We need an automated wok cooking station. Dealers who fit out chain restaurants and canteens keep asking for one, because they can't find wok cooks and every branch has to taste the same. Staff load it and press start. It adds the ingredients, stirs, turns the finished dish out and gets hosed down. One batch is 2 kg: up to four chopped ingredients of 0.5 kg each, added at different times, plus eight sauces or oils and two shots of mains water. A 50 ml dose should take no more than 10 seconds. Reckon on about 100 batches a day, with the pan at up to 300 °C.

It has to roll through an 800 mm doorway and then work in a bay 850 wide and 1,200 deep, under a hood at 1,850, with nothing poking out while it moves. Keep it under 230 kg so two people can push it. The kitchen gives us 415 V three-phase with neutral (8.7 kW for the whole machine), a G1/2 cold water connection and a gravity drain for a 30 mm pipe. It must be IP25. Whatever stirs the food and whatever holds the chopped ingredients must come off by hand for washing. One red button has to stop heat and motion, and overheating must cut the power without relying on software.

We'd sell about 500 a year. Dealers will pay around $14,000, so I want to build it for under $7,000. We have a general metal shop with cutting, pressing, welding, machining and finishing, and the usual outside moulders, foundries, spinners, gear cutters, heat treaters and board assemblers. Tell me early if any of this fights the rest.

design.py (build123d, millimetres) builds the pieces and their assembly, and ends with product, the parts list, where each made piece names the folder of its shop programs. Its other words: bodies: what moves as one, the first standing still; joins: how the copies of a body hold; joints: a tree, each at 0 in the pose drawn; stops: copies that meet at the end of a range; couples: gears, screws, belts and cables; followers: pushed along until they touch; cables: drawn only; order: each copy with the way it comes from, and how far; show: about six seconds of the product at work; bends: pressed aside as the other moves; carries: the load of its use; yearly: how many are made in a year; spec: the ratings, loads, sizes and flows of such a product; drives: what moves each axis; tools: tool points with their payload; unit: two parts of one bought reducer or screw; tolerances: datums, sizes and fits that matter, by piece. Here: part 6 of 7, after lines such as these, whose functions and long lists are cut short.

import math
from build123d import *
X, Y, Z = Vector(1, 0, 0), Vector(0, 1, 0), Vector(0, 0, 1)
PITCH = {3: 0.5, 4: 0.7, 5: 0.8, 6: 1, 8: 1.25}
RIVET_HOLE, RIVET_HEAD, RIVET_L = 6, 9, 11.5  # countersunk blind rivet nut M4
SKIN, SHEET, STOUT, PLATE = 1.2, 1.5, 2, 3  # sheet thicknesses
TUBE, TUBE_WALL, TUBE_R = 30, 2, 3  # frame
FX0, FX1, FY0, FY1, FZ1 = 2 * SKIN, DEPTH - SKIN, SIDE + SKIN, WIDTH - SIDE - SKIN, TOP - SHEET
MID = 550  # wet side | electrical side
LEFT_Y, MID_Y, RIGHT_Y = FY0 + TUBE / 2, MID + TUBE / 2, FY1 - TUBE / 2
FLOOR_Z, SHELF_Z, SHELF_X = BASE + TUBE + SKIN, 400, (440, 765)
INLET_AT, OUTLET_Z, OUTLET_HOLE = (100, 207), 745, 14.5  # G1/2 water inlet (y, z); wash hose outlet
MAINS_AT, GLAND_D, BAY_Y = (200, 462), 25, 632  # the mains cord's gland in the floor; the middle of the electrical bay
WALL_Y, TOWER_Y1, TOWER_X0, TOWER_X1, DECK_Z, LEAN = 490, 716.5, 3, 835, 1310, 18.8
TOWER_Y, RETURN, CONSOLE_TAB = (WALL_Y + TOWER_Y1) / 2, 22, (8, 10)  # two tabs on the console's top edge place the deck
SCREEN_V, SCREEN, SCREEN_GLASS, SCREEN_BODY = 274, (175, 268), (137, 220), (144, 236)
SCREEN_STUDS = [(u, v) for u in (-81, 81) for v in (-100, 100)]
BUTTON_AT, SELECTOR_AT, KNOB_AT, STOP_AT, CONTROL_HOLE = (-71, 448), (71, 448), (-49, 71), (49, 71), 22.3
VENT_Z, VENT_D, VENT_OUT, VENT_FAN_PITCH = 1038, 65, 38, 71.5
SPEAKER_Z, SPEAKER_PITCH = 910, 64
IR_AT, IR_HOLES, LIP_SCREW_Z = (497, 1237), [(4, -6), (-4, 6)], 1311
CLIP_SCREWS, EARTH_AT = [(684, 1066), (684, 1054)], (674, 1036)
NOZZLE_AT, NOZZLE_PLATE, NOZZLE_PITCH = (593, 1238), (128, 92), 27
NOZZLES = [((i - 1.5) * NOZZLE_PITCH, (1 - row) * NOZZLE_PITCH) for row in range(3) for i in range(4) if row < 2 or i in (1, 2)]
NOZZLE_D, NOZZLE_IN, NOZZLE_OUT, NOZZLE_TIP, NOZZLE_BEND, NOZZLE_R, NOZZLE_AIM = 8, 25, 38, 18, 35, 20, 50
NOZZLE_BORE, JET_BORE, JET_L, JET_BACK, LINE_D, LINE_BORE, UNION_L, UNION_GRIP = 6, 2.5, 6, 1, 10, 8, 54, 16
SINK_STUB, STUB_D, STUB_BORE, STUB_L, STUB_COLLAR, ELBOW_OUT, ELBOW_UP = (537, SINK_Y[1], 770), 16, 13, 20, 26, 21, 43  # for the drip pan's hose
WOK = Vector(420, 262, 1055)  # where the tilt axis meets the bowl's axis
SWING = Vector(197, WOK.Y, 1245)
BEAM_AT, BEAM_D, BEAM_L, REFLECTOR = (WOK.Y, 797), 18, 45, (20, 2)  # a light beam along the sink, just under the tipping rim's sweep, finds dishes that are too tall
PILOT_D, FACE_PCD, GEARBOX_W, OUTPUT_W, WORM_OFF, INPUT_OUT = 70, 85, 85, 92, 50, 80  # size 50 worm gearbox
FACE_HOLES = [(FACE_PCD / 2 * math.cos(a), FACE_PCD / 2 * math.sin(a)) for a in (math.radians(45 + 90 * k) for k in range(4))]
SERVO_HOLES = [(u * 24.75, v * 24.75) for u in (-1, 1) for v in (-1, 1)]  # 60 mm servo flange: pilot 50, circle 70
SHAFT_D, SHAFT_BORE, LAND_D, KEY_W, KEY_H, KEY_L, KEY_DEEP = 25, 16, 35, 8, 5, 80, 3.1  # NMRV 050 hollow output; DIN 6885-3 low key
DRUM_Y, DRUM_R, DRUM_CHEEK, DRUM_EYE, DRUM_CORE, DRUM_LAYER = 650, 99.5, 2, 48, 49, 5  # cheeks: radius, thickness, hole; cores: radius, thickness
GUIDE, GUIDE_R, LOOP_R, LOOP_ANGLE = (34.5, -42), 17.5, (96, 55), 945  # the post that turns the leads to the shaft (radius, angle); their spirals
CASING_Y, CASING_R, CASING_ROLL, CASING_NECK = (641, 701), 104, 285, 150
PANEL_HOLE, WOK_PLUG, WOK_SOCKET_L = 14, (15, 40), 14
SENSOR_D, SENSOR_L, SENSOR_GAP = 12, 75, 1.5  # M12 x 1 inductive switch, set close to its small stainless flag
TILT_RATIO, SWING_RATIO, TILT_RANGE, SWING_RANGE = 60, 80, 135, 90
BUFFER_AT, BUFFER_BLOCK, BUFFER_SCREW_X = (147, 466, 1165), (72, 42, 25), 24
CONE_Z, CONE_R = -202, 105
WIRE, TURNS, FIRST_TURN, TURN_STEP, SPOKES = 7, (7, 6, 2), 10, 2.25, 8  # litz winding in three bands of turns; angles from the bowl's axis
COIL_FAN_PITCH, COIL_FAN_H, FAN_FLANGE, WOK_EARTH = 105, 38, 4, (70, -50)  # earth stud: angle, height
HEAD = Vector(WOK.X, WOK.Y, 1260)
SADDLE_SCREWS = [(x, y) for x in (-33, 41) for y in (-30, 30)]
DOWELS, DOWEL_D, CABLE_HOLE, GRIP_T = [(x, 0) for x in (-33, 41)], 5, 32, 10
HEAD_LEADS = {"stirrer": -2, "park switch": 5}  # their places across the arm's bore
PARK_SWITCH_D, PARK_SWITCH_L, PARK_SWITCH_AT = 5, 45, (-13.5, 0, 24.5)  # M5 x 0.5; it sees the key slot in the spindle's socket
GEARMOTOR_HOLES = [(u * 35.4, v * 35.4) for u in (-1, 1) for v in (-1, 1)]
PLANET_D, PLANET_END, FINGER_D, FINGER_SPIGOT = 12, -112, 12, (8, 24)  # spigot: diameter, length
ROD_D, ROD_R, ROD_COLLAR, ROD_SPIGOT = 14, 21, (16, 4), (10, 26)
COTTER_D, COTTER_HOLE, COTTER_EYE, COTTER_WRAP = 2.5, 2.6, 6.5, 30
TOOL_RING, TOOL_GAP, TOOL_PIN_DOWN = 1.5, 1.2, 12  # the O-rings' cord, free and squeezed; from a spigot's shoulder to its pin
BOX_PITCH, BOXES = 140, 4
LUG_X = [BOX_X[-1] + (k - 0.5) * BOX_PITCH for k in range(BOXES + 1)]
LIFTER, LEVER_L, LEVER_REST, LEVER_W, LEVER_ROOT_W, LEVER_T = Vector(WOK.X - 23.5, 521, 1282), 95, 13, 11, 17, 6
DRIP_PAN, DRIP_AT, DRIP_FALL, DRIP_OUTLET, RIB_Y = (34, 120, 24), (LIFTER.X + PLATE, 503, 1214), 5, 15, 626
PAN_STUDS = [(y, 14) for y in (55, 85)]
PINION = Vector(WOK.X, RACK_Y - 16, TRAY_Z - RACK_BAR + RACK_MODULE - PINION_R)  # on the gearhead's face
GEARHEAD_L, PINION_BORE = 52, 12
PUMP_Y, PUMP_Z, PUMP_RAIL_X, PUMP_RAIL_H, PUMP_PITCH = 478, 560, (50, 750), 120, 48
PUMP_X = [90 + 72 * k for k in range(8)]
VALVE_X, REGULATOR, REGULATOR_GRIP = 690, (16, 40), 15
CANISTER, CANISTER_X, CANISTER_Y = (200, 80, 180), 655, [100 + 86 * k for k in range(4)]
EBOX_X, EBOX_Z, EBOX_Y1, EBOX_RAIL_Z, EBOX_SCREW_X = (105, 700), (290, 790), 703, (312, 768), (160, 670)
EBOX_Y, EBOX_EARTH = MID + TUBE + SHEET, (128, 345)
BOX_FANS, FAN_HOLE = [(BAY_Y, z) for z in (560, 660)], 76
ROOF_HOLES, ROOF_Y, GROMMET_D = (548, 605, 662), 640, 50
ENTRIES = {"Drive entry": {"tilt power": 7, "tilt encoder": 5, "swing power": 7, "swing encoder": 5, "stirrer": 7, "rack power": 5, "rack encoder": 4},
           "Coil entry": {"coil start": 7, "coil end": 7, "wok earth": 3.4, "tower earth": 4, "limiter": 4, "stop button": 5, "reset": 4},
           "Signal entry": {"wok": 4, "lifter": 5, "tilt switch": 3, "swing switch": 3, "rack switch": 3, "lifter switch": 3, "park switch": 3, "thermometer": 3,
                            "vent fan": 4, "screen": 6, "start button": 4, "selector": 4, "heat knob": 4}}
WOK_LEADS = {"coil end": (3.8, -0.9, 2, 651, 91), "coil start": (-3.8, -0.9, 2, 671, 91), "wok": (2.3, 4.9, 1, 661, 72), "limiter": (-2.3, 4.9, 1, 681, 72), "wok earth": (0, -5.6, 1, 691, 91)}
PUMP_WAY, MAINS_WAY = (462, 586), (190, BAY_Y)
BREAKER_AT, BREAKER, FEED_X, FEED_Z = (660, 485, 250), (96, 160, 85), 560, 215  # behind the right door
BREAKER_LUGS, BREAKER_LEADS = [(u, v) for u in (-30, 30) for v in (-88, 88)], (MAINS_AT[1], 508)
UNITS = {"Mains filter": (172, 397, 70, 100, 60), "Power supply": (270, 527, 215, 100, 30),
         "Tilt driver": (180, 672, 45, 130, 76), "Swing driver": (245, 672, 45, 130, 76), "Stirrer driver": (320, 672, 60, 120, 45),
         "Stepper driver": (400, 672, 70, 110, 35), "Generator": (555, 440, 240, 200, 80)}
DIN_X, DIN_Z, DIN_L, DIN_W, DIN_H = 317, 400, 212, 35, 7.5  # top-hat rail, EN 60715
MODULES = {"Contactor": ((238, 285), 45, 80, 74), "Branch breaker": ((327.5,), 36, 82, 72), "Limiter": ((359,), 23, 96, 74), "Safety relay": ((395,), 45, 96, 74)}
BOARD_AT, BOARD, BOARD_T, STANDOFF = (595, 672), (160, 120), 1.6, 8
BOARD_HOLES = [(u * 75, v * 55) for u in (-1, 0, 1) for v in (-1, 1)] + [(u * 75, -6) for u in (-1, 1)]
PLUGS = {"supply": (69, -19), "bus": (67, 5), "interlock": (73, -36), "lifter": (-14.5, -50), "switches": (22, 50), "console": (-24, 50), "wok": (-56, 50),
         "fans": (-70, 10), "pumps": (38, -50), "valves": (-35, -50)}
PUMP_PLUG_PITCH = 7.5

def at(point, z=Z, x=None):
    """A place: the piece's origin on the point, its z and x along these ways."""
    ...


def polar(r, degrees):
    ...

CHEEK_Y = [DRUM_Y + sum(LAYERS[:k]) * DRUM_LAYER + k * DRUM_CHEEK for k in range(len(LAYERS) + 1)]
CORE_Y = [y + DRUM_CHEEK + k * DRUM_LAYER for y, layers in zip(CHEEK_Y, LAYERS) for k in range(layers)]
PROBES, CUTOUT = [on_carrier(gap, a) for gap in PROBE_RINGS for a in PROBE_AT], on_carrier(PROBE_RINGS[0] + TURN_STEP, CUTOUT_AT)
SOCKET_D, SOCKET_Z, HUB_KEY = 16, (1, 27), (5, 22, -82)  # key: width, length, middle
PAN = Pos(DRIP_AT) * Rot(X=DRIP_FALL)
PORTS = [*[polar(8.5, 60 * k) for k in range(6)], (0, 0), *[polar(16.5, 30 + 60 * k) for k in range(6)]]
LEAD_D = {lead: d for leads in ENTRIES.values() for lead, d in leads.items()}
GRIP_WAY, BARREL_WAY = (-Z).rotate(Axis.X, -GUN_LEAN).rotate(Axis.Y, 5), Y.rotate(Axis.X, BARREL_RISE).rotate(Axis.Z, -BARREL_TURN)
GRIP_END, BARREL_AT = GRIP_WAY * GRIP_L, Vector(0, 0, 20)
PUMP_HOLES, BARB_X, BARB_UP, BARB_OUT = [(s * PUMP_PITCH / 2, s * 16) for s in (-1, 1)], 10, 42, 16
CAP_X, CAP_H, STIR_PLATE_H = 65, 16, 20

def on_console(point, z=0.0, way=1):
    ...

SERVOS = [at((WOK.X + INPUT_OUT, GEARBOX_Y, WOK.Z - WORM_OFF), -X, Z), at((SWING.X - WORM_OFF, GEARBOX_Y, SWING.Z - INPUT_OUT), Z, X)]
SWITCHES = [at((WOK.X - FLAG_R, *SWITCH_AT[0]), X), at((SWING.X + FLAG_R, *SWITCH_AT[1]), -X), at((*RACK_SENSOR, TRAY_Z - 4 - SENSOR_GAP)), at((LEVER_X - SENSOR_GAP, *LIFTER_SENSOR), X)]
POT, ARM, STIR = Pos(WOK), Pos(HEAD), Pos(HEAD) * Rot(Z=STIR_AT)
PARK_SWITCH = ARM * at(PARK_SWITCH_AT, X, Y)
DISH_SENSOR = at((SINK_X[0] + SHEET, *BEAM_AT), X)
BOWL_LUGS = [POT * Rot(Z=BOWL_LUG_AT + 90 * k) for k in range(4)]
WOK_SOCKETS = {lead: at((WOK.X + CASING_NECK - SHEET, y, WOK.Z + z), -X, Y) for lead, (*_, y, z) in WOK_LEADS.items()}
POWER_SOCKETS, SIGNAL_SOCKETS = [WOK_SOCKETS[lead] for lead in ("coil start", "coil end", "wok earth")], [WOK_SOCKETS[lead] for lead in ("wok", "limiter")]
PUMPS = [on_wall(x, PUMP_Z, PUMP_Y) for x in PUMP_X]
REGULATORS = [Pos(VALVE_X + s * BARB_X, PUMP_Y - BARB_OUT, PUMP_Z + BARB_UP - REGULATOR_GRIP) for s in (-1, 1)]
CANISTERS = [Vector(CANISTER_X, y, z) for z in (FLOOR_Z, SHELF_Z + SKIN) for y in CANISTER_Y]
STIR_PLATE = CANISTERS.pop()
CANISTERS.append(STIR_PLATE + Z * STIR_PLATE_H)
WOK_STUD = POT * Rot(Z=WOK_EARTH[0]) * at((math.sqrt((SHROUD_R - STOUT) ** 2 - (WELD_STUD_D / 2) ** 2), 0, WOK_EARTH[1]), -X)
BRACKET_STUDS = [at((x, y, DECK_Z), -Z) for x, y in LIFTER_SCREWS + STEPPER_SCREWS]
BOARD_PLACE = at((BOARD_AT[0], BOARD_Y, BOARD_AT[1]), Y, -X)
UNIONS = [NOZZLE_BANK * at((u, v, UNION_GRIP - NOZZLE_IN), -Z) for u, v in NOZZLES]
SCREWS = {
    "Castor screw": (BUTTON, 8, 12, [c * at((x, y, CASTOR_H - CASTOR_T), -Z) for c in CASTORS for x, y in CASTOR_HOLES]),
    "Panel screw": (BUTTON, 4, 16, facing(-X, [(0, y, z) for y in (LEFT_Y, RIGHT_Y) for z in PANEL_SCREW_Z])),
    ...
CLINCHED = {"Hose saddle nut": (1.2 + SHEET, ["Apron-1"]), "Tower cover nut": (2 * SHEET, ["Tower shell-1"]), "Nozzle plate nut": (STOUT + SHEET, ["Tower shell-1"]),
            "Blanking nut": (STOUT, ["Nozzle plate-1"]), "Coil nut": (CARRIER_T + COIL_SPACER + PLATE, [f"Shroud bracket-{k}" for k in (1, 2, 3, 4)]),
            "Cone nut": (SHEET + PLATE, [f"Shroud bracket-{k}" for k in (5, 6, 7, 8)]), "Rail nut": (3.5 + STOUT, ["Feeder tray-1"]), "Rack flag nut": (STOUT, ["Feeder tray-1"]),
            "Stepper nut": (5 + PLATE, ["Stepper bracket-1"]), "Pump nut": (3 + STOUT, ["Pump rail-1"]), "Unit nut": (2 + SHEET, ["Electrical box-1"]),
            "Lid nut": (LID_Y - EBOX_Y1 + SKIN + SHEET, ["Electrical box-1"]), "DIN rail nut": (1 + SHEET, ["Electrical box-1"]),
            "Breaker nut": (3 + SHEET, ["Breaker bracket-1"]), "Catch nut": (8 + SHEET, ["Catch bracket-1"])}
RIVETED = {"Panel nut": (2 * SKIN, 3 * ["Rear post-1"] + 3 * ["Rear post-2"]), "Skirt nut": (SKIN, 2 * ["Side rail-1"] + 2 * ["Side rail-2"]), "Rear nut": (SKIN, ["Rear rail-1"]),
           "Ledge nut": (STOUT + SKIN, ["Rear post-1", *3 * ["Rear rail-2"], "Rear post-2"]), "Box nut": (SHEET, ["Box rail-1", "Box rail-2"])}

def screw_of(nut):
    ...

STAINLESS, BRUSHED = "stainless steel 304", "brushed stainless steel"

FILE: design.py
COUNT = {"Plain post": 3, "Rear post": 2, "Long rail": 5, "Side rail": 2, "Box rail": 2, "Front rail": 2, "Rear rail": 2, "Short rail": 4, "Castor pad": 4,
         "Castor fork": 4, "Castor wheel": 4, "Castor foot": 4, "Door catch": 2, "Hose saddle": 3, "Nozzle": len(NOZZLES), "Screen nut": 4, "Control nut": 4,
         "Wall spacer": 2, "Shroud bracket": 8, "Coil bar": SPOKES, "Ferrite": SPOKES, "Coil spacer": 4, "Stirrer bearing inner": 2, "Stirrer bearing outer": 2,
         "Paddle holder": 2, "Paddle": 2, "Hinge lug": len(LUG_X), "Hinge clip": 2, "Rack carriage": 2, "Rack bumper": 2, "Ingredient box": BOXES,
         "Pump head": len(PUMPS), "Pump motor": len(PUMPS), "Canister": len(CANISTERS), "Board standoff": len(BOARD_HOLES), "Box grommet": 2, "Drive key": 2, "Saddle nut": len(SADDLE_SCREWS),
         "Nozzle jet": len(NOZZLES), "Tube union": len(UNIONS), "Thermocouple": len(PROBES), "Coil fan nut": 4, "Splash spacer": 4, "Head dowel": len(DOWELS), "Paddle washer": 4,
         "Pan end": 2, "Pan stud": len(PAN_STUDS), "Pan nut": len(PAN_STUDS), "Contactor": 2, "Partition grommet": 2,
         "Bowl lug": len(BOWL_LUGS), "Bowl bracket": len(BOWL_LUGS), "Flow regulator": len(REGULATORS), "Drum cheek": len(CHEEK_Y), "Drum core": len(CORE_Y), "Socket nut": len(WOK_SOCKETS),
         "Power socket": len(POWER_SOCKETS), "Power plug": len(POWER_SOCKETS), "Signal socket": len(SIGNAL_SOCKETS), "Signal plug": len(SIGNAL_SOCKETS),
         "Bumper nut": 2, "Wall seal": 2, "Bracket stud": len(BRACKET_STUDS), "Box fan": len(BOX_FANS), **{name: len(screw_of(name)[3]) for name in CLINCHED | RIVETED},
         **{name: len(screw[3]) for name, screw in SCREWS.items()}}


def every(*names):
    """All copies of these pieces; a name with a number stands for that copy alone."""
    return [copy for name in names for copy in ([name] if name[-1].isdigit() else some(name, *range(1, COUNT.get(name, 1) + 1)))]


def some(name, *numbers):
    return [f"{name}-{k}" for k in numbers]


def made(*names, material=STAINLESS, finish=BRUSHED, **more):
    return {name: {"folder": name.lower().replace(" ", "_"), "material": material, "finish": finish, **more} for name in names}


def bought(name, material, finish, grams, **more):
    return {"bought": name, "material": material, "finish": finish, "grams": grams, **more}


def threads(d, points, way, depth, male=False, pitch=None):
    return [{"male": male, "d": d, "pitch": pitch or PITCH[d], "from": Vector(p), "to": Vector(p) + way * depth} for p in points]


def joined(how, first, *others):
    return [[a, b, how] for a in every(first) for b in every(*others)]


def put(way, travel, *names):
    return {"put": [copy for name in names for copy in ([name] if name[0] == "@" else every(name))], "from": way, "travel": travel}


def start(name):
    return {"put": every(name)}


def moved(path, *names):
    return {"put": put(Z, 0, *names)["put"], "path": path}


def screw_in(name, *numbers, via=()):
    """Steps for these screws, one for each way that they point; via leads out of a confined place."""
    _, _, length, places = SCREWS[name]
    ways = {}
    for k in numbers or range(1, len(places) + 1):
        ways.setdefault(tuple(round(v, 6) for v in Plane(places[k - 1]).z_dir), []).append(f"{name}-{k}")
    return [{"put": copies, "path": [Vector(way) * (length + 2), *via]} for way, copies in ways.items()]


def press_in(name, travel, *numbers):
    """The step for nuts that all face one way: rivet nuts come from the screw's side, clinch nuts from behind."""
    places = screw_of(name)[3]
    return put(Plane(places[0]).z_dir * (1 if name in RIVETED else -1), travel, *(some(name, *numbers) or [name]))


def group(name, *steps):
    return {"group": name, "steps": list(steps)}


def cable(d, finish, *points, body="frame", bends=3.5):
    """A run through corner points, each rounded to so many diameters; a body's name before a point hands the run over to that body."""
    corners, owners = [], []
    for p in points:
        if isinstance(p, str):
            body = p
        else:
            corners.append(Vector(p))
            owners.append(body)
    ways = [(b - a).normalized() for a, b in zip(corners, corners[1:])]
    through = [[owners[0], corners[0], ways[0]]]
    for p, owner, before, after in zip(corners[1:], owners[1:], ways, ways[1:]):
        cut = bends * d * math.tan(math.radians(before.get_angle(after) / 2))
        through += [[owner, p - before * cut, before], [owner, p + after * cut, after]] if cut > 0.01 else [[owner, p, after]]
    return {"d": d, "finish": finish, "through": through + [[owners[-1], corners[-1], ways[-1]]]}


BLACK, ORANGE, GREY, EARTH, CLEAR_TUBE = "black rubber", "orange plastic", "grey plastic", "green plastic", "white plastic"
PAIR = (-1, "red plastic"), (1, "black plastic")  # two single leads side by side
BOX_STUD_TIP = Vector(EBOX_EARTH[0], MID + TUBE + 12, EBOX_EARTH[1])
BUS_Y, AISLE_Y = EBOX_Y1 - 11, TOWER_Y1 - 22  # cables run under the lid, and behind the tower cover
OVER_DRUM = WOK.Z + CASING_R + 6  # they cross above the drum's casing, under the drip pan's way out


def terminal(name, u, s, copy=0):
    x, z, w, h, d = UNITS[name] if name in UNITS else (MODULES[name][0][copy], DIN_Z, *MODULES[name][1:])
    return Vector(x + u, EBOX_Y + d - 8, z + s * (h / 2 - 6))


def plug(name, du=0):
    return (BOARD_PLACE * Pos(PLUGS[name][0] + du, PLUGS[name][1], BOARD_T + 1)).position


def link(d, finish, a, b):
    return cable(d, finish, a, (a.X, BUS_Y, a.Z), (b.X, BUS_Y, b.Z), b)


def run(lead, finish, *points):
    return cable(LEAD_D[lead], finish, *points)


def riser(lead, a, z):
    """From a terminal through the lead's port in the roof and the worktop, up to z in the tower."""
    x, y = next((x + u, ROOF_Y + v) for x, leads in zip(ROOF_HOLES, ENTRIES.values()) for name, (u, v) in zip(leads, PORTS) if name == lead)
    below = [(a.X, y, a.Z)] if a.Z > 680 else [(a.X, BUS_Y, a.Z), (x, BUS_Y, 690)]
    return [a, *below, (x, y, EBOX_Z[1] - 30), (x, y, z)]


def rising(lead, finish, a, z, *points):
    return run(lead, finish, *riser(lead, a, z), *points)


def along_aisle(lead, finish, a, z, x, *points, y=AISLE_Y):
    """Up into the tower, and on behind its cover to x."""
    up = riser(lead, a, z - 50)
    return run(lead, finish, *up, (up[-1][0], y, z), (x, y, z), *points)


def behind(place, depth, run=30):
    """The last two points of a cable that ends on the back of a part."""
    return [(place * Pos(0, 0, -depth - run)).position, (place * Pos(0, 0, -depth)).position]


def socket(servo, z):
    return (SERVOS[servo] * Pos(0, 42, z)).position


def to_socket(lead, finish, a):
    """From the box to the lead's socket in the drum's casing."""
    near, end = behind(WOK_SOCKETS[lead], WOK_SOCKET_L, 45)
    return rising(lead, finish, a, 900, (near.X, near.Y, 1000), near, end)


def into_wok(lead, finish, *points, turn=189):
    """From its plug, in a spiral round the drum and on through the tilt shaft; the guide post carries it round, so it neither rubs nor twists in the shaft."""
    (u, v, layers, *_), d, steps, guide = WOK_LEADS[lead], LEAD_D[lead], LOOP_ANGLE // 15, polar(*GUIDE)
    y = CHEEK_Y[list(WOK_LEADS).index(lead)] + DRUM_CHEEK + layers * DRUM_LAYER / 2
    spiral = [polar(LOOP_R[0] + (LOOP_R[1] - LOOP_R[0]) * k / steps, 90 + 15 * k) for k in range(steps)]
    post = [(guide[0] + x, guide[1] + z) for x, z in (polar(GUIDE_R + 4.7, 15 * k - 52.5) for k in range(10))]
    lay = [Vector(WOK.X + x, y, WOK.Z + z) for x, z in spiral + post]
    plug_end, outside = behind(WOK_SOCKETS[lead], -WOK_PLUG[1], -8)[::-1]
    return cable(d, finish, plug_end, outside, (WOK.X + 72, y, outside.Z), *lay[:steps // 2], "wok", *lay[steps // 2:], (WOK.X + u, y, WOK.Z + v), WOK + (u, turn, v), *points, bends=3.05)


def into_head(lead, finish, a, z, *points):
    """It lies loose along the arm's bore, and is gripped only in the arm plate: 400 of its length share the swing, 45 degrees each way."""
    x = SWING.X + HEAD_LEADS[lead]
    return along_aisle(lead, finish, a, z, x, (x, AISLE_Y, SWING.Z), "head", (x, SWING.Y, SWING.Z), (x, SWING.Y, SWING.Z + 65), *points)


def console_cable(lead, point, depth, source, z):
    near, end = behind(on_console(point), depth)
    return rising(lead, GREY, source, z, (near.X - 30, near.Y, near.Z - 30), near, end)


def leads_between(a, b):
    """Two single leads in the wok, from the end of a sheathed cable to a part beside it."""
    return [cable(1.5, colour, a + (s, 0, 0), a + (s, 0, -14), b + (s, 0, -14 if b.Z > a.Z - 30 else 14), b + (s, 0, 0), body="wok") for s, colour in PAIR]


def dosing_line(k):
    """From a pump's or flow regulator's outlet up the wet side of the partition to nozzle k; the lines cross one above the other."""
    u, v = NOZZLES[k]
    row, step = round(1 - v / NOZZLE_PITCH), LINE_D + 1
    x, z, lane, loop = NOZZLE_AT[0] + u, NOZZLE_AT[1] + v, 527 - step * row, 612 - step * row
    out = Vector(PUMP_X[k] - BARB_X, PUMP_Y - BARB_OUT, PUMP_Z + BARB_UP) if k < len(PUMPS) else REGULATORS[k - len(PUMPS)].position + Z * (REGULATOR[1] - REGULATOR_GRIP)
    low = 693 - step * (row + k % 4) if k < len(PUMPS) else 675 + step * (k % 4)
    return cable(LINE_D, CLEAR_TUBE, out, (out.X, out.Y, low), (x, lane, low), (x, lane, 1063 + 6 * row), (x, loop, 1138 + 6 * row), (x, loop, z), (x, WALL_Y + NOZZLE_IN + UNION_L - 2 * UNION_GRIP, z))


def suction_line(k):
    cap, x = CANISTERS[k] + (CAP_X, 0, CANISTER[2] + CAP_H), PUMP_X[k] + BARB_X
    end, z = Vector(x, PUMP_Y - BARB_OUT, PUMP_Z - BARB_UP), cap.Z + 37
    if k < 4:
        return cable(LINE_D, CLEAR_TUBE, cap, (cap.X, cap.Y, z), (x + 50, cap.Y, z), (x, end.Y, z), end)
    return cable(LINE_D, CLEAR_TUBE, cap, (cap.X, cap.Y, z), (x + 55, 410, z), (x + 55, 410, 470), (x, end.Y, 470), end)


def pump_cable(k, x, source, y):
    du, dz = polar(11, 40 * k)
    way, z = PUMP_WAY[0] + du, PUMP_WAY[1] + dz
    return cable(4, GREY, source, (source.X, 635, source.Z), (way, 635, z), (way, 540, z), (x, 540, PUMP_Z), (x, y, PUMP_Z))


PROBE_ENDS = [(POT * probe * Pos(0, 0, -16)).position for probe in PROBES]
RACK_MOTOR = PINION + (28.2, -GEARHEAD_L / 2, -66)
DRIP_STUB = PAN * at((DRIP_PAN[0] / 2, DRIP_OUTLET, 0), Z)

# Rails
#   415 V 3N, 14 A in the worst phase: cord > breaker (16 A, 30 mA; it is the isolator) > filter > two contactors in series > generator (8 kW, 12 A).
#   Earth: the filter's terminal > the box's stud > the studs of tower and wok; each 230 V motor has an earth core.
#   230 V, 6 A peak: branch breaker (10 A) > the fourth poles of both contactors > tilt, swing and stirrer drivers.
#   24 V, 14.6 A: branch breaker > power supply > controller (fused 6.3 A), limiter and safety relay.
#   24 V through the safety relay's four contacts, 6 A each:
#     1 > the limiter's contact > the coil's cut-out > both contactors' coils.
#     2 > the safe-torque-off inputs of the tilt, swing and stirrer drivers, and the two brakes (0.3 A each) through their drivers' brake switches.
#     3 > stepper driver.   4 > plug "interlock": the controller's plane for the lifter's bridge, the pumps, the valves and the starch stirrer.
#   The relay's reset loop: the start button's second contact > the mirror contacts of both contactors, in series. A press and release arms the relay,
#     after power-up or a stop. The controller sees the safe 24 V come back, and starts nothing until the next press.
# Loads
#   Tilt and swing servos (2.8 A, 8.4 A peak) with their brakes: power cable from their drivers; encoders: a cable each to the same drivers.
#   Stirrer motor (1.2 A), Hall sensors and encoder: one hybrid torsion cable from its driver, through the arm shaft.
#   Rack stepper (2.8 A) and its encoder: stepper driver, which caps the tray's push at 30 N and backs off 20 mm when it is blocked. Lifter motor (2.5 A stalled) and its encoder: plug "lifter". All drivers hang on the bus.
#   The wok's five leads plug in at the drum's casing. Coil: two litz leads from the generator; coil fan and one thermocouple of each ring: plug "wok".
#     The controller holds the inner ring to the recipe, and cuts the power back to keep the outer ring under 220 C, which a dry bowl at 300 C just reaches.
#   The other two thermocouples and the coil's cut-out: a cable of their own to the limiter. At 320 C inside, 240 C outside, or with a broken probe, it drops the
#     contactors without any program, and stays off until it is reset. No spot of the bowl then passes 370 C, dry or with any pool. The controller only reads its state.
#   Four home switches, the stirrer's park switch, the thermometer and the dish sensor, which must see its reflector before the wok tips: plug "switches". Screen, start button, selector, heat knob: plug "console". Speaker: the screen.
#   Vent fan and two box fans (about 100 m3/h through the duct: 500 W warms it 15 K): plug "fans".
#   Pumps (0.4 A): plug "pumps". Water valves and starch stirrer: plug "valves".
#   Stop button: two NC channels to the safety relay, which opens all four contacts: heat, all five drives and the dosing stop, and the brakes close.
# Ties hold the runs, and the mains cord (5 x 2.5 mm2) goes on to its plug; they are drawn without these
CABLES = [
    cable(13, BLACK, (*MAINS_AT, FLOOR_Z - 30), (*MAINS_AT, FEED_Z), (BREAKER_AT[0], BREAKER_LEADS[0], FEED_Z)),
    cable(13, BLACK, (BREAKER_AT[0], BREAKER_LEADS[1], FEED_Z), (FEED_X, BREAKER_LEADS[1], FEED_Z), (FEED_X, BAY_Y, FEED_Z), (*MAINS_WAY, FEED_Z),
          (*MAINS_WAY, UNITS["Mains filter"][1] - UNITS["Mains filter"][3] / 2)),
    link(10, BLACK, terminal("Mains filter", 0, 1), terminal("Contactor", 0, -1)),
    link(10, BLACK, terminal("Contactor", 0, 1), terminal("Contactor", 0, -1, 1)),
    link(10, BLACK, terminal("Contactor", 0, 1, 1), terminal("Generator", -30, -1)),
    link(6, BLACK, terminal("Mains filter", 22, 1), terminal("Branch breaker", 0, -1)),
    link(6, BLACK, terminal("Branch breaker", 9, 1), terminal("Power supply", -30, -1)),
    link(6, BLACK, terminal("Branch breaker", -9, 1), terminal("Contactor", 9, -1)),
    link(6, BLACK, terminal("Contactor", 9, 1), terminal("Contactor", 9, -1, 1)),
    *[link(6, BLACK, terminal("Contactor", -9, 1, 1), terminal(name, -13, -1)) for name in ("Tilt driver", "Swing driver", "Stirrer driver")],
    link(5, GREY, terminal("Power supply", 0, 1), plug("supply")),
    link(5, GREY, terminal("Power supply", 30, -1), terminal("Safety relay", 18, -1)),
    link(4, GREY, terminal("Power supply", 12, -1), terminal("Limiter", -4, 1)),
    link(4, GREY, terminal("Safety relay", -18, -1), terminal("Limiter", 4, -1)),
    *[link(4, GREY, terminal("Limiter", -4, -1), terminal("Contactor", 18, 1, k)) for k in range(2)],
    *[link(3, GREY, terminal("Contactor", -18, -1, k), terminal("Safety relay", -9 * k, -1)) for k in range(2)],
    *[link(4, GREY, terminal("Safety relay", -18, 1), terminal(name, 4, 1)) for name in ("Tilt driver", "Swing driver", "Stirrer driver")],
    link(5, GREY, terminal("Safety relay", -9, 1), terminal("Stepper driver", -22, -1)),
    link(5, GREY, terminal("Safety relay", 0, 1), plug("interlock")),
    link(4, GREY, plug("bus"), terminal("Generator", -30, 1)),
    link(4, GREY, plug("bus", -2), terminal("Stepper driver", 22, 1)),
    link(3, GREY, plug("bus", 2), terminal("Limiter", 4, 1)),
    link(4, GREY, terminal("Stepper driver", -22, 1), terminal("Stirrer driver", 13, 1)),
    link(4, GREY, terminal("Stirrer driver", -13, 1), terminal("Swing driver", 13, 1)),
    link(4, GREY, terminal("Swing driver", -13, 1), terminal("Tilt driver", 13, 1)),
    link(4, EARTH, terminal("Mains filter", -22, -1), BOX_STUD_TIP),
    rising("tower earth", EARTH, BOX_STUD_TIP, 900, (EARTH_AT[0], 625, EARTH_AT[1]), (EARTH_AT[0], WALL_Y + SHEET + 14.5, EARTH_AT[1])),
    to_socket("wok earth", EARTH, BOX_STUD_TIP),
    into_wok("wok earth", EARTH, WOK + (0, 200, -32), WOK + (56, 182, WOK_EARTH[1]), (WOK_STUD * Pos(0, 0, 12)).position, turn=200),
    *[cable(4, GREY, plug("fans"), (plug("fans").X, BUS_Y, plug("fans").Z), (175, BUS_Y, z + 25), (EBOX_X[0] + SHEET + 25, y + 36, z + 25)) for y, z in BOX_FANS],
    rising("tilt power", ORANGE, terminal("Tilt driver", 0, -1), 900, socket(0, -70) + Y * 45, socket(0, -70)),
    rising("tilt encoder", GREY, terminal("Tilt driver", 13, -1), 880, socket(0, -125) + Y * 35, socket(0, -125)),
    along_aisle("swing power", ORANGE, terminal("Swing driver", 0, -1), 930, socket(1, 0).X, (socket(1, 0).X, AISLE_Y, socket(1, -70).Z), socket(1, -70)),
    along_aisle("swing encoder", GREY, terminal("Swing driver", 13, -1), 920, socket(1, 0).X, (socket(1, 0).X, 684, socket(1, -125).Z), socket(1, -125), y=684),
    into_head("stirrer", ORANGE, terminal("Stirrer driver", 0, -1), 938, HEAD + (-113, 0, 160), HEAD + (-53, 0, 160)),
    into_head("park switch", GREY, plug("switches", 10), 945, HEAD + (-130, 0, 50), *behind(PARK_SWITCH, PARK_SWITCH_L)),
    rising("rack power", GREY, terminal("Stepper driver", 4, -1), OVER_DRUM, (472, RACK_MOTOR.Y + 15, OVER_DRUM), RACK_MOTOR + (24, 15, 0), RACK_MOTOR + Y * 15),
    rising("rack encoder", GREY, terminal("Stepper driver", 13, -1), 1040, (544, 627, 1090), (544, 627, RACK_MOTOR.Z - 36), RACK_MOTOR + (-4.2, -10, -36)),
    to_socket("coil start", ORANGE, terminal("Generator", 13, 1)),
    to_socket("coil end", ORANGE, terminal("Generator", 31, 1)),
    to_socket("wok", GREY, plug("wok")),
    to_socket("limiter", GREY, terminal("Limiter", 0, 1)),
    into_wok("coil start", ORANGE, WOK + (-4, 189, -72), WOK + (20, 115, -140), WOK + (*polar(75, 67.5), -140), WOK + (*polar(75, 67.5), -107)),
    into_wok("coil end", ORANGE, WOK + (22, 168, -35), WOK + (22, 153.5, -51)),
    into_wok("wok", GREY, WOK + (-25, 186, 5), WOK + (-22, 186, -72), WOK + (-16, 150, -125), *behind(POT * PROBES[0], 16, 20), turn=186),
    into_wok("limiter", GREY, WOK + (-36, 193, 5), WOK + (-36, 186, -72), WOK + (-45, 143, -125), *behind(POT * PROBES[1], 16, 20), turn=193),
    *leads_between(PROBE_ENDS[0], WOK + (0, 20, CONE_Z + 36)),
    *leads_between(PROBE_ENDS[0], PROBE_ENDS[2]),
    *leads_between(PROBE_ENDS[1], PROBE_ENDS[3]),
    *leads_between(PROBE_ENDS[1], (POT * CUTOUT * Pos(0, 0, -14)).position),
    along_aisle("lifter", GREY, plug("lifter"), OVER_DRUM, 345, (345, 620, 1145), (LIFTER.X - 16.5, LIFTER.Y, 1140), (LIFTER.X - 16.5, LIFTER.Y, LIFTER.Z - 108), y=704),
    along_aisle("tilt switch", GREY, plug("switches", 7), 945, 262, *behind(SWITCHES[0], SENSOR_L, 28), y=686),
    along_aisle("swing switch", GREY, plug("switches", 4), OVER_DRUM, 356, *behind(SWITCHES[1], SENSOR_L), y=693),
    along_aisle("rack switch", GREY, plug("switches"), OVER_DRUM, 352, *behind(SWITCHES[2], SENSOR_L), y=698),
    along_aisle("lifter switch", GREY, plug("switches", -4), OVER_DRUM, 380, (325, 600, 1190), *behind(SWITCHES[3], SENSOR_L, 14), y=688),
    along_aisle("thermometer", GREY, plug("switches", -8), OVER_DRUM, 545, (535, 620, 1250), (480, 560, 1250), (480, WALL_Y + SHEET + 34, 1250), y=710),
    along_aisle("vent fan", GREY, plug("fans"), 905, 70, (60, TOWER_Y + 36, VENT_Z - 25), (TOWER_X0 + SHEET + 25, TOWER_Y + 36, VENT_Z - 25), y=702),

    console_cable("screen", (0, SCREEN_V), 34, plug("console"), 880),
    rising("start button", GREY, plug("console", 8), 1100, (654, 600, 1190), *behind(on_console(BUTTON_AT) * Pos(4, 0), 30, 14)),
    rising("reset", GREY, terminal("Safety relay", 9, -1), 1000, (641, 622, 1130), (645, 585, 1200), *behind(on_console(BUTTON_AT) * Pos(-4, 0), 30, 14)),
    console_cable("selector", SELECTOR_AT, 36, plug("console", -8), 1150),
    rising("heat knob", GREY, plug("console", 4), 875, *behind(on_console(KNOB_AT), 36)),
    rising("stop button", GREY, terminal("Safety relay", 13, 1), 875, *behind(on_console(STOP_AT), 44)),
    cable(4, GREY, *behind(on_console((60, SCREEN_V - 90)), 34)[::-1], (600, 706, 880), (90, 706, 880), (60, TOWER_Y, SPEAKER_Z), (TOWER_X0 + SHEET + 20, TOWER_Y, SPEAKER_Z)),
    *[pump_cable(k, x, plug("pumps", PUMP_PLUG_PITCH * (3.5 - k)), PUMP_Y + 48) for k, x in enumerate(PUMP_X)],
    pump_cable(8, VALVE_X, plug("valves"), PUMP_Y),
    cable(3, GREY, plug("switches", -11), (plug("switches", -11).X, 635, plug("switches").Z), (PUMP_WAY[0], 635, PUMP_WAY[1]), (PUMP_WAY[0], 534, PUMP_WAY[1]), (41, 534, PUMP_WAY[1]),
          *behind(DISH_SENSOR, BEAM_L, 22.5)),
    cable(4, GREY, (VALVE_X - 17, PUMP_Y - 20, PUMP_Z + 10), (VALVE_X - 40, PUMP_Y - 20, PUMP_Z + 10), (VALVE_X - 40, 440, PUMP_Z - 40),
          STIR_PLATE + (-10, 67, STIR_PLATE_H / 2), STIR_PLATE + (-10, CANISTER[1] / 2, STIR_PLATE_H / 2)),
    cable(STUB_D, CLEAR_TUBE, *behind(DRIP_STUB, STUB_L, 47)[::-1], (SINK_STUB[0], SINK_STUB[1] + ELBOW_OUT, 1125), Vector(SINK_STUB) + (0, ELBOW_OUT, ELBOW_UP)),
    *[suction_line(k) for k in range(len(PUMPS))],
    *[dosing_line(k) for k in range(len(NOZZLES))],
    cable(12, "blue plastic", (SKIN + 30, *INLET_AT), (90, *INLET_AT), (90, 510, INLET_AT[1]), (400, 510, INLET_AT[1]), (400, 510, 428), (VALVE_X, PUMP_Y - BARB_OUT, 428), (VALVE_X, PUMP_Y - BARB_OUT, PUMP_Z - BARB_UP)),
    cable(8, "blue plastic", (VALVE_X + BARB_UP, PUMP_Y - BARB_OUT, PUMP_Z), (761, PUMP_Y - BARB_OUT, PUMP_Z), (761, 420, 655), (761, 100, 655), (690, LEFT_Y, 655), (690, LEFT_Y, OUTLET_Z), (FX1 - TUBE - 12, LEFT_Y, OUTLET_Z)),
]

CASTOR = "levelling castor, 75 mm wheel, M12 foot, 150 kg"
PIVOT = "pivot hinge for inset doors, stainless, weld-on, 45 x 8"
WASH_SET = "wash gun set with 12 mm hose, ball valve, check valve and M14 bulkhead elbow"
TOUCHSCREEN = "10.1 inch touchscreen computer 24 V 12 W, Wi-Fi, RS-485"
STOP = "mushroom emergency stop for a 22 mm hole, latching, two NC contacts"
TILT_BOX, SWING_BOX = (f"worm gearbox size 50, {ratio}:1, hollow output {SHAFT_D}, keyed input 14" for ratio in (TILT_RATIO, SWING_RATIO))
SERVO = "AC servo motor 230 V 400 W, 1.27 N m, 3000 rpm, 60 flange, brake, multi-turn encoder"
GEARMOTOR = "brushless planetary gear motor 230 V 200 W, 100:1, 30 rpm, 25 N m, encoder"
RAIL = "profile rail and carriage miniature 12, standard, 575 long, 2.84 kN"
STEPPER = "closed-loop stepper gear motor NEMA 23, 24 V 2.8 A, 1.2 N m, encoder, right-angle gearhead 5:1, 12 mm shaft with a flat"
WORM_MOTOR = "self-locking worm gear motor 24 V 15 W, 10 rpm, 3.5 N m, Hall encoder, 8 mm shaft with a flat"
PUMP = "peristaltic pump 24 V 10 W, 500 ml/min, 2 bar, 10 mm push-in stubs"
BREAKER_SET = "residual-current circuit breaker 415 V 16 A 30 mA, four poles, lockable, in an IP65 case with a clear flap"
GEARBOX_THREADS = [*threads(8, [(u, v, -GEARBOX_W / 2) for u, v in FACE_HOLES], Z, 14), *threads(8, [(u, v, GEARBOX_W / 2) for u, v in FACE_HOLES], -Z, 14),
                   *threads(5, [(INPUT_OUT, u - WORM_OFF, v) for u, v in SERVO_HOLES], -X, 10)]
CONTROL_THREAD = threads(22, [(0, 0, -14)], Z, 14, True, 1.5)
ORIGIN = [(0, 0, 0)]
SOCKET_THREAD = threads(PANEL_HOLE, ORIGIN, -Z, WOK_SOCKET_L, True, 1)

PIECES = {
    **made("Plain post", "Rear post", "Outlet post", "Long rail", "Side rail", "Box rail", "Front rail", "Rear rail", "Short rail", "Castor pad", "Drive bed",
           "Left panel", "Right panel", "Rear panel", "Cabinet floor", "Partition", "Shelf", "Pump rail", "Sill", "Apron", "Door", "Door pull", "Worktop", "Sink",
           "Strainer", "Drain pipe", "Ledge", "Gun hook", "Tower shell", "Tower deck", "Tower cover", "Vent stub", "Cloth hook", "Nozzle plate", "Nozzle",
           "Drive plate", "Drive foot", "Drive gusset", "Bearing housing", "Shaft spacer", "Switch collar", "Wall spacer",
           "Shroud", "Tilt shaft", "Trunnion", "Trunnion cap", "Shroud bracket", "Slotted ring", "Bottom cone", "Post base", "Trunnion post", "Bearing block",
           "Arm shaft", "Arm tube", "Arm cap", "Saddle", "Stop lug", "Head cover", "Head cover side", "Head cover back", "Stirrer housing", "Stirrer shaft",
           "Stirrer hub", "Paddle rod", "Paddle leg", "Paddle holder", "Feeder tray", "Hinge lug", "Hinge rod", "Cradle", "Knuckle", "Keeper",
           "Gear rack", "Stepper bracket", "Lifter bracket", "Lifter lever", "Lever hub", "Lifter pin", "Deck rib", "Drip pan", "Pan end",
           "Vent baffle", "Breaker bracket", "Catch bracket", "Sink left side", "Sink right side", "Stop arm", "Splash plate", "Spindle spacer", "Hub cap", "Stirring finger",
           "Air duct", "Nozzle jet", "Bowl lug", "Bowl bracket", "Rim seat", "Drum casing", "Casing foot"),
    **made("Electrical box", "Electrical lid", material="aluminium 5052-H32", finish="aluminium"),
    **made("Slide strip", material="acetal (POM)", finish="dark grey plastic"),
    **made("Buffer block", threads=threads(20, [(0, -BUFFER_BLOCK[2] / 2, WALL_Y - BUFFER_AT[1])], Y, BUFFER_BLOCK[2], pitch=1.5)),
    **made("Paddle", material="stainless spring steel 301", finish="stainless steel", flexible=True),
    **made("Drum hub", "Drum cheek", "Drum core", material="acetal (POM)", finish="white plastic"),
    **made("Slot flap", material="rubber NBR", finish="white plastic"),
    **made("Wok bowl", material="stainless steel 430"),
    **made("Sun gear", "Planet shaft", "Paddle spigot", material="stainless steel 420", finish="stainless steel"),
    **made("Arm plate", "Motor adapter", "Adapter ring", "Stop block", material="aluminium 6061-T6", finish="aluminium"),
    **made("Rack pinion", material="brass C360", finish="brass"),
    **made("Coil carrier", material="PPS-GF40", finish="black plastic"),
    **made("Coil bar", material="phenolic laminate", finish="black plastic"),
    **made("Ingredient box", material="PP", finish="white plastic"),
    **made("Controller board", material="FR4", finish="green plastic"),
    **{name: {"bought": f"{standard} M{d}x{length}", "finish": "stainless steel"} for name, (standard, d, length, _) in SCREWS.items()},
    **{name: {"bought": f"CLINCH M{screw_of(name)[1]}", "finish": "stainless steel"} for name in CLINCHED},
    **{name: bought("blind rivet nut M4, countersunk, sheet 1.5-3.5, stainless", STAINLESS, "stainless steel", 1.5, threads=threads(4, [(0, 0, -RIVET_L)], Z, 5)) for name in RIVETED},
    "Bumper nut": {"bought": "CLINCH M4", "finish": "stainless steel"},
    "Bracket stud": {"bought": "STUD M4x12", "finish": "stainless steel"},
    "Bracket nut": {"bought": "ISO10511 M4", "finish": "stainless steel"},
    "Box earth stud": {"bought": "STUD M6x12", "finish": "stainless steel"},
    "Wok earth stud": bought("weld stud M6 x 12, ISO 13918 PT, stainless", STAINLESS, "stainless steel", 2.3, threads=threads(6, [(0, 0, 1.5)], Z, 10.5, True)),
    "Planet seal": bought("rotary shaft seal 12 x 16 x 3, food-grade FKM", "rubber FKM", BLACK, 0.6),
    "Cap seal": {"bought": "ORING 19.5x1.5", "material": "rubber FKM"},
    "Finger seal": {"bought": f"ORING {FINGER_SPIGOT[0]}x{TOOL_RING}", "material": "rubber FKM"},
    "Rod seal": {"bought": f"ORING {ROD_SPIGOT[0]}x{TOOL_RING}", "material": "rubber FKM"},
    "Fan nut": {"bought": "ISO10511 M4", "finish": "stainless steel"},
    "Pan nut": {"bought": "DIN466 M4", "finish": "stainless steel"},
    "Coil fan nut": bought("all-metal lock nut M4, stainless", STAINLESS, "stainless steel", 1, threads=threads(4, ORIGIN, Z, 5)),
    "Pan stud": {"bought": "STUD M4x12", "finish": "stainless steel"},
    "Stop nut": {"bought": "ISO4032 M8", "finish": "stainless steel"},
    "Head dowel": {"bought": f"ISO2338 {DOWEL_D}x16", "finish": "stainless steel"},
    "Paddle washer": bought("bonded seal M4, 9 x 1, stainless and FKM", STAINLESS, "stainless steel", 0.3),
    "Splash spacer": bought("round spacer M4 x 8, bore 4.3, outside 8, stainless", STAINLESS, "stainless steel", 2.3),
    "Tube union": bought("push-in check valve, 10 to 8 mm tube, opens at 0.15 bar, food grade", "acetal (POM)", "light grey plastic", 12),
    "Flow regulator": bought("push-in flow regulator for 10 mm tube, 0.5 l/min from 1 to 8 bar, for drinking water", "acetal (POM)", "light grey plastic", 9),
    "Power socket": bought("single-pole panel socket M14 x 1, push-pull, 1 kV 80 A, keyed", "brass", "nickel", 14, threads=SOCKET_THREAD),
    "Power plug": bought("single-pole cable plug 15 mm, push-pull, 1 kV 80 A, keyed", "brass", "nickel", 24),
    "Signal socket": bought("eight-pole panel socket M14 x 1, push-pull, with type K contacts, keyed", "brass", "nickel", 11, threads=SOCKET_THREAD),
    "Signal plug": bought("eight-pole cable plug 15 mm, push-pull, with type K contacts, keyed", "brass", "nickel", 20),
    "Socket nut": bought("lock nut M14 x 1", "brass", "nickel", 2.5, threads=threads(PANEL_HOLE, ORIGIN, Z, 3, pitch=1)),
    "Rim gasket": bought("self-adhesive silicone foam strip 8 x 5, 1.37 m, to 230 C", "foam", "red plastic", 16),
    "Duct gasket": bought("self-adhesive EPDM foam strip 8 x 5, 0.56 m", "foam", BLACK, 3),
    "Hose elbow": bought("weld-on elbow hose nipple 16 mm with collar, stainless", STAINLESS, "stainless steel", 35),
    "Lead plug": bought("split sealing insert for a 42 bore, 8 long, five cables, silicone", "silicone", "red plastic", 11),
    "Lid gasket": bought("self-adhesive EPDM foam strip 18 x 3, 2.2 m", "foam", BLACK, 20),
    "Dish sensor": bought("polarised retro-reflective light sensor M18 x 1, flanged flush head, 24 V, PNP, for washdown, 1 m range on a 20 mm reflector", STAINLESS, "stainless steel", 50,
                          threads=threads(BEAM_D, ORIGIN, -Z, BEAM_L, True, 1)),
    "Dish sensor nut": bought("lock nut M18 x 1, stainless", STAINLESS, "stainless steel", 8, threads=threads(BEAM_D, ORIGIN, Z, 4, pitch=1)),
    "Dish reflector": bought("self-adhesive round reflector 20 x 2, for washdown", "PC", "white plastic", 0.8),
    "Park switch": bought("inductive proximity switch M5 x 0.5, flush, 1.5 mm range, 24 V, PNP", STAINLESS, "stainless steel", 6, threads=threads(PARK_SWITCH_D, [(0, 0, -1)], -Z, PARK_SWITCH_L - 1, True, 0.5)),
    "Park switch nut": bought("lock nut M5 x 0.5", STAINLESS, "stainless steel", 0.5, threads=threads(PARK_SWITCH_D, ORIGIN, Z, 2.5, pitch=0.5)),
    "Wall seal": bought("V-ring V-65A for shafts of 63 to 68, FKM", "rubber FKM", BLACK, 9),
    "Tube grommet": bought("grommet strip with a 10 mm lip, 320 long, 1.5 mm panel", "rubber EPDM", BLACK, 25),
    "Cable grommet": bought("grommet strip with a 10 mm lip, 480 long, 1.5 mm panel", "rubber EPDM", BLACK, 38),
    "Castor fork": bought(CASTOR, "steel", "zinc steel", 620),
    "Castor wheel": bought(CASTOR, "PA6", "black plastic", 130),
    "Castor foot": bought(CASTOR, "steel", "zinc steel", 260),
    "Pivot pin leaf": bought(PIVOT, STAINLESS, BRUSHED, 5),
    "Pivot eye leaf": bought(PIVOT, STAINLESS, BRUSHED, 5),
    "Door catch": bought("magnetic catch 46 x 20, 4 kg", "ABS", "white plastic", 25),
    "Door strike": bought("strike plate 30 x 20 for a magnetic catch, weld-on", "stainless steel 430", BRUSHED, 4),
    "Water inlet": bought("bulkhead fitting G1/2 with 12 mm hose tail", STAINLESS, "stainless steel", 70, threads=threads(21, ORIGIN, -Z, 12, True, 1.814)),
    "Water inlet nut": bought("back nut G1/2", STAINLESS, "stainless steel", 10, threads=threads(21, ORIGIN, Z, 5, pitch=1.814)),
    "Mains gland": bought("cable gland M25 x 1.5, cable 9 to 17 mm, nylon, IP68", "PA6", "light grey plastic", 19, threads=threads(GLAND_D, ORIGIN, -Z, 9, True, 1.5)),
    "Mains gland nut": bought("lock nut M25 x 1.5, nylon", "PA6", "light grey plastic", 3, threads=threads(GLAND_D, ORIGIN, Z, 6, pitch=1.5)),
    "Hose outlet": bought(WASH_SET, STAINLESS, "chrome", 260, threads=threads(14, [(-TUBE - 12, 0, 0)], X, 16, True, 1)),
    "Hose outlet nut": bought("panel nut M14 x 1", STAINLESS, "stainless steel", 8, threads=threads(14, ORIGIN, Z, 6, pitch=1)),
    "Wash hose": bought(WASH_SET, "PVC", "#2f7fae plastic", 130),
    "Gun coupling": bought(WASH_SET, STAINLESS, "chrome", 60),
    "Wash gun": bought(WASH_SET, "PA6", "black plastic", 150, threads=threads(14, [BARREL_AT + BARREL_WAY * 36], -BARREL_WAY, 12, pitch=1)),
    "Gun nozzle": bought(WASH_SET, STAINLESS, "chrome", 80, threads=threads(14, ORIGIN, -Z, 10, True, 1)),
    "Hose stub": bought("weld-on hose nipple 16 mm with collar, stainless", STAINLESS, "stainless steel", 16),
    "Hose saddle": bought("pipe saddle 12 mm, two holes", STAINLESS, "stainless steel", 12),
    **{name: bought("axial fan 80 x 80 x 25, 24 V 4.8 W, 100 m3/h, closed corners, IP55", "PBT-GF30", "black plastic", 85) for name in ("Vent fan", "Box fan")},
    "Coil fan": bought("axial fan 120 x 120 x 38, 24 V 7 W, 185 m3/h, closed corners, potted, IP68", "PBT-GF30", "black plastic", 300),
    "Speaker": bought("loudspeaker 54 mm, 8 ohm 3 W", "steel", "black paint", 60, threads=threads(3, [(s * SPEAKER_PITCH / 2, 0, 0) for s in (-1, 1)], Z, 5)),
    "Window pane": bought("dark glass window 112 x 78 x 2, clear at 2.3 micrometres", "glass", "black plastic", 42),
    "Thermometer": bought("short-wave infrared thermometer 24 V, 2.3 micrometres, 50 to 400 C", "aluminium", "black paint", 110, threads=threads(3, [(u, v, 0) for u, v in IR_HOLES], Z, 8)),
    "Tube clip": bought("tie bar for tubes, 140 long", "PA6", "white plastic", 9, threads=threads(3, [(0, v, 0) for v in (-6, 6)], Z, 8)),
    "Earth nut": {"bought": "ISO4032 M6", "finish": "stainless steel"},
    "Earth washer": bought("toothed lock washer DIN 6798 A M6, stainless", "stainless spring steel 301", "stainless steel", 0.4),
    "Saddle nut": bought("hexagon weld nut DIN 929 M6, stainless", STAINLESS, "stainless steel", 3, threads=threads(6, ORIGIN, Z, 5)),
    "Cable grip": bought("split rubber cable grip 32 x 10 for a 7 and a 3 mm cable", "rubber", BLACK, 9),
    "Screen nut": {"bought": "ISO4032 M3", "finish": "stainless steel"},
    "Screen case": bought(TOUCHSCREEN, "aluminium", "dark grey paint", 1100, threads=threads(3, [(u, v, 0) for u, v in SCREEN_STUDS], -Z, 8, True)),
    "Screen glass": bought(TOUCHSCREEN, "glass", "black plastic", 80),
    "Start button": bought("flush push button 22 mm, 24 V, two NO contacts", "PC", "white plastic", 32, threads=CONTROL_THREAD),
    "Selector": bought("rotary on-off switch for a 22 mm hole, 24 V", "PA6", "black plastic", 40, threads=CONTROL_THREAD),
    "Heat knob": bought("rotary encoder 22 mm with knob, 24 V", "PA6", "black plastic", 40, threads=CONTROL_THREAD),
    "Stop guard": bought("guard for a 22 mm stop button", "PA6", "yellow plastic", 18),
    "Stop button": bought(STOP, "PA6", "black plastic", 42, threads=CONTROL_THREAD),
    "Stop mushroom": bought(STOP, "PA6", "red plastic", 14),
    "Control nut": bought("panel nut M22 x 1.5", "PA6", "grey plastic", 3, threads=threads(22, ORIGIN, Z, 5, pitch=1.5)),
    "Shaft seal": bought("rotary shaft seal 35 x 52 x 7, type A, FKM", "rubber FKM", BLACK, 18),
    "Hub seal": bought("rotary shaft seal 60 x 75 x 8, type A, food-grade FKM", "rubber FKM", BLACK, 25),
    "Main bearing inner": bought("ball bearing 6006-2RS, 30 x 55 x 13", "bearing steel 100Cr6", "ground steel", 40),
    "Main bearing outer": bought("ball bearing 6006-2RS, 30 x 55 x 13", "bearing steel 100Cr6", "ground steel", 76),
    "Post bearing inner": bought("ball bearing 6910-2RS, stainless, 50 x 72 x 12", "stainless steel 420", "ground steel", 50),
    "Post bearing outer": bought("ball bearing 6910-2RS, stainless, 50 x 72 x 12", "stainless steel 420", "ground steel", 80),
    "Stirrer bearing inner": {"bought": "BEARING 6004"},
    "Stirrer bearing outer": {"bought": "BEARING 6004"},
    "Housing circlip": bought("bore circlip DIN 472 55 x 2, groove 58 x 2.15", "spring steel", "blackened steel", 8, flexible=True),
    "Shaft circlip": bought("shaft circlip DIN 471 25 x 1.2, groove 23.9 x 1.3", "spring steel", "blackened steel", 2, flexible=True),
    "Stirrer bore circlip": bought("bore circlip DIN 472 42 x 1.75, groove 44.5 x 1.85", "spring steel", "blackened steel", 5, flexible=True),
    "Stirrer shaft circlip": bought("shaft circlip DIN 471 20 x 1.2, groove 19 x 1.3", "spring steel", "blackened steel", 1.3, flexible=True),
    "Hinge clip": {"bought": "DIN6799 5", "finish": "stainless steel"},
    "Drive key": bought("low parallel key DIN 6885-3 A 8 x 5 x 80, steel C45", "steel C45", "bright steel", 25),
    "Stop key": bought("low parallel key DIN 6885-3 B 8 x 5 x 22, steel C45", "steel C45", "bright steel", 7),
    "Hub key": bought(f"parallel key DIN6885 A {HUB_KEY[0]} x {HUB_KEY[0]} x {HUB_KEY[1]}, stainless", STAINLESS, "stainless steel", 4),
    "Tilt gearbox": bought(TILT_BOX, "aluminium", "#3d5f96 paint", 2000, threads=GEARBOX_THREADS),
    "Tilt wheel": bought(TILT_BOX, "steel", "bright steel", 1200),
    "Tilt worm": bought(TILT_BOX, "steel", "bright steel", 300),
    "Swing gearbox": bought(SWING_BOX, "aluminium", "#3d5f96 paint", 2000, threads=GEARBOX_THREADS),
    "Swing wheel": bought(SWING_BOX, "steel", "bright steel", 1200),
    "Swing worm": bought(SWING_BOX, "steel", "bright steel", 300),
    "Servo": bought(SERVO, "aluminium", "black paint", 1400),
    "Servo rotor": bought(SERVO, "steel", "bright steel", 400),
    "Home switch": bought("inductive proximity switch M12 x 1, flush, 4 mm range, 24 V, PNP", "brass", "nickel", 30, threads=threads(SENSOR_D, [(0, 0, -1)], -Z, SENSOR_L - 7, True, 1)),
    "Switch nut": bought("lock nut M12 x 1", "brass", "nickel", 4, threads=threads(SENSOR_D, ORIGIN, Z, 4, pitch=1)),
    "Shock absorber": bought("hydraulic shock absorber M20 x 1.5, 25 stroke", STAINLESS, "stainless steel", 230, threads=threads(20, [(0, 0, -66)], Z, 102, True, 1.5)),
    "Absorber nut": bought("lock nut M20 x 1.5", STAINLESS, "stainless steel", 10, threads=threads(20, ORIGIN, Z, 6, pitch=1.5)),  # the upper one jams it; the lower is spare
    "Coil winding": bought("litz wire 7 mm, 16 mm2, 9 m, watertight silicone jacket, 1 kV, 200 C", "copper", "copper", 1350),
    "Ferrite": bought("ferrite bar, curved, 112 x 15 x 6", "ferrite", "dark grey paint", 48),
    "Heat barrier": bought("ceramic fibre mat 3 mm, sealed between mica skins", "ceramic fibre", "white plastic", 110),
    "Thermocouple": bought("sprung surface thermocouple type K, sealed, 1 s", STAINLESS, "brass", 15),
    "Thermal cutout": bought("bimetal thermal cut-out 180 C", "ceramic", "white plastic", 10),
    "Coil spacer": bought("round spacer M5 x 40, bore 5.3, outside 10, brass", "brass", "brass", 19),
    "Stirrer gearbox": bought(GEARMOTOR, "steel", "black paint", 2300, threads=threads(6, [(x, y, 0) for x, y in GEARMOTOR_HOLES], Z, 12)),
    "Stirrer motor": bought(GEARMOTOR, "aluminium", "dark grey paint", 1700),
    "Stirrer output": bought(GEARMOTOR, "steel", "bright steel", 200),
    "Hub washer": bought("bonded seal M5, 10 x 1, stainless and FKM", STAINLESS, "stainless steel", 0.4),
    "Planet bush": bought("flanged plain bush 12 x 14 x 15, flange 20, food-grade PEEK, to 250 C", "PEEK", "dark grey plastic", 1.1),
    "Lower planet bush": bought("plain bush 12 x 14 x 15, food-grade PEEK, to 250 C", "PEEK", "dark grey plastic", 0.8),
    "Knuckle bush": bought("flanged plain bush 6 x 8 x 8, flange 12, food-grade acetal", "acetal (POM)", "dark grey plastic", 0.4),
    **{name: bought(f"spring clip (R-clip) of stainless spring wire {COTTER_D}, for a {d} mm shaft", "stainless spring steel 301", "stainless steel", 3.5, flexible=True) for name, d in (("Finger pin", FINGER_D), ("Paddle pin", ROD_D))},
    "Rack rail": bought(RAIL, "stainless steel 420", "ground steel", 375),
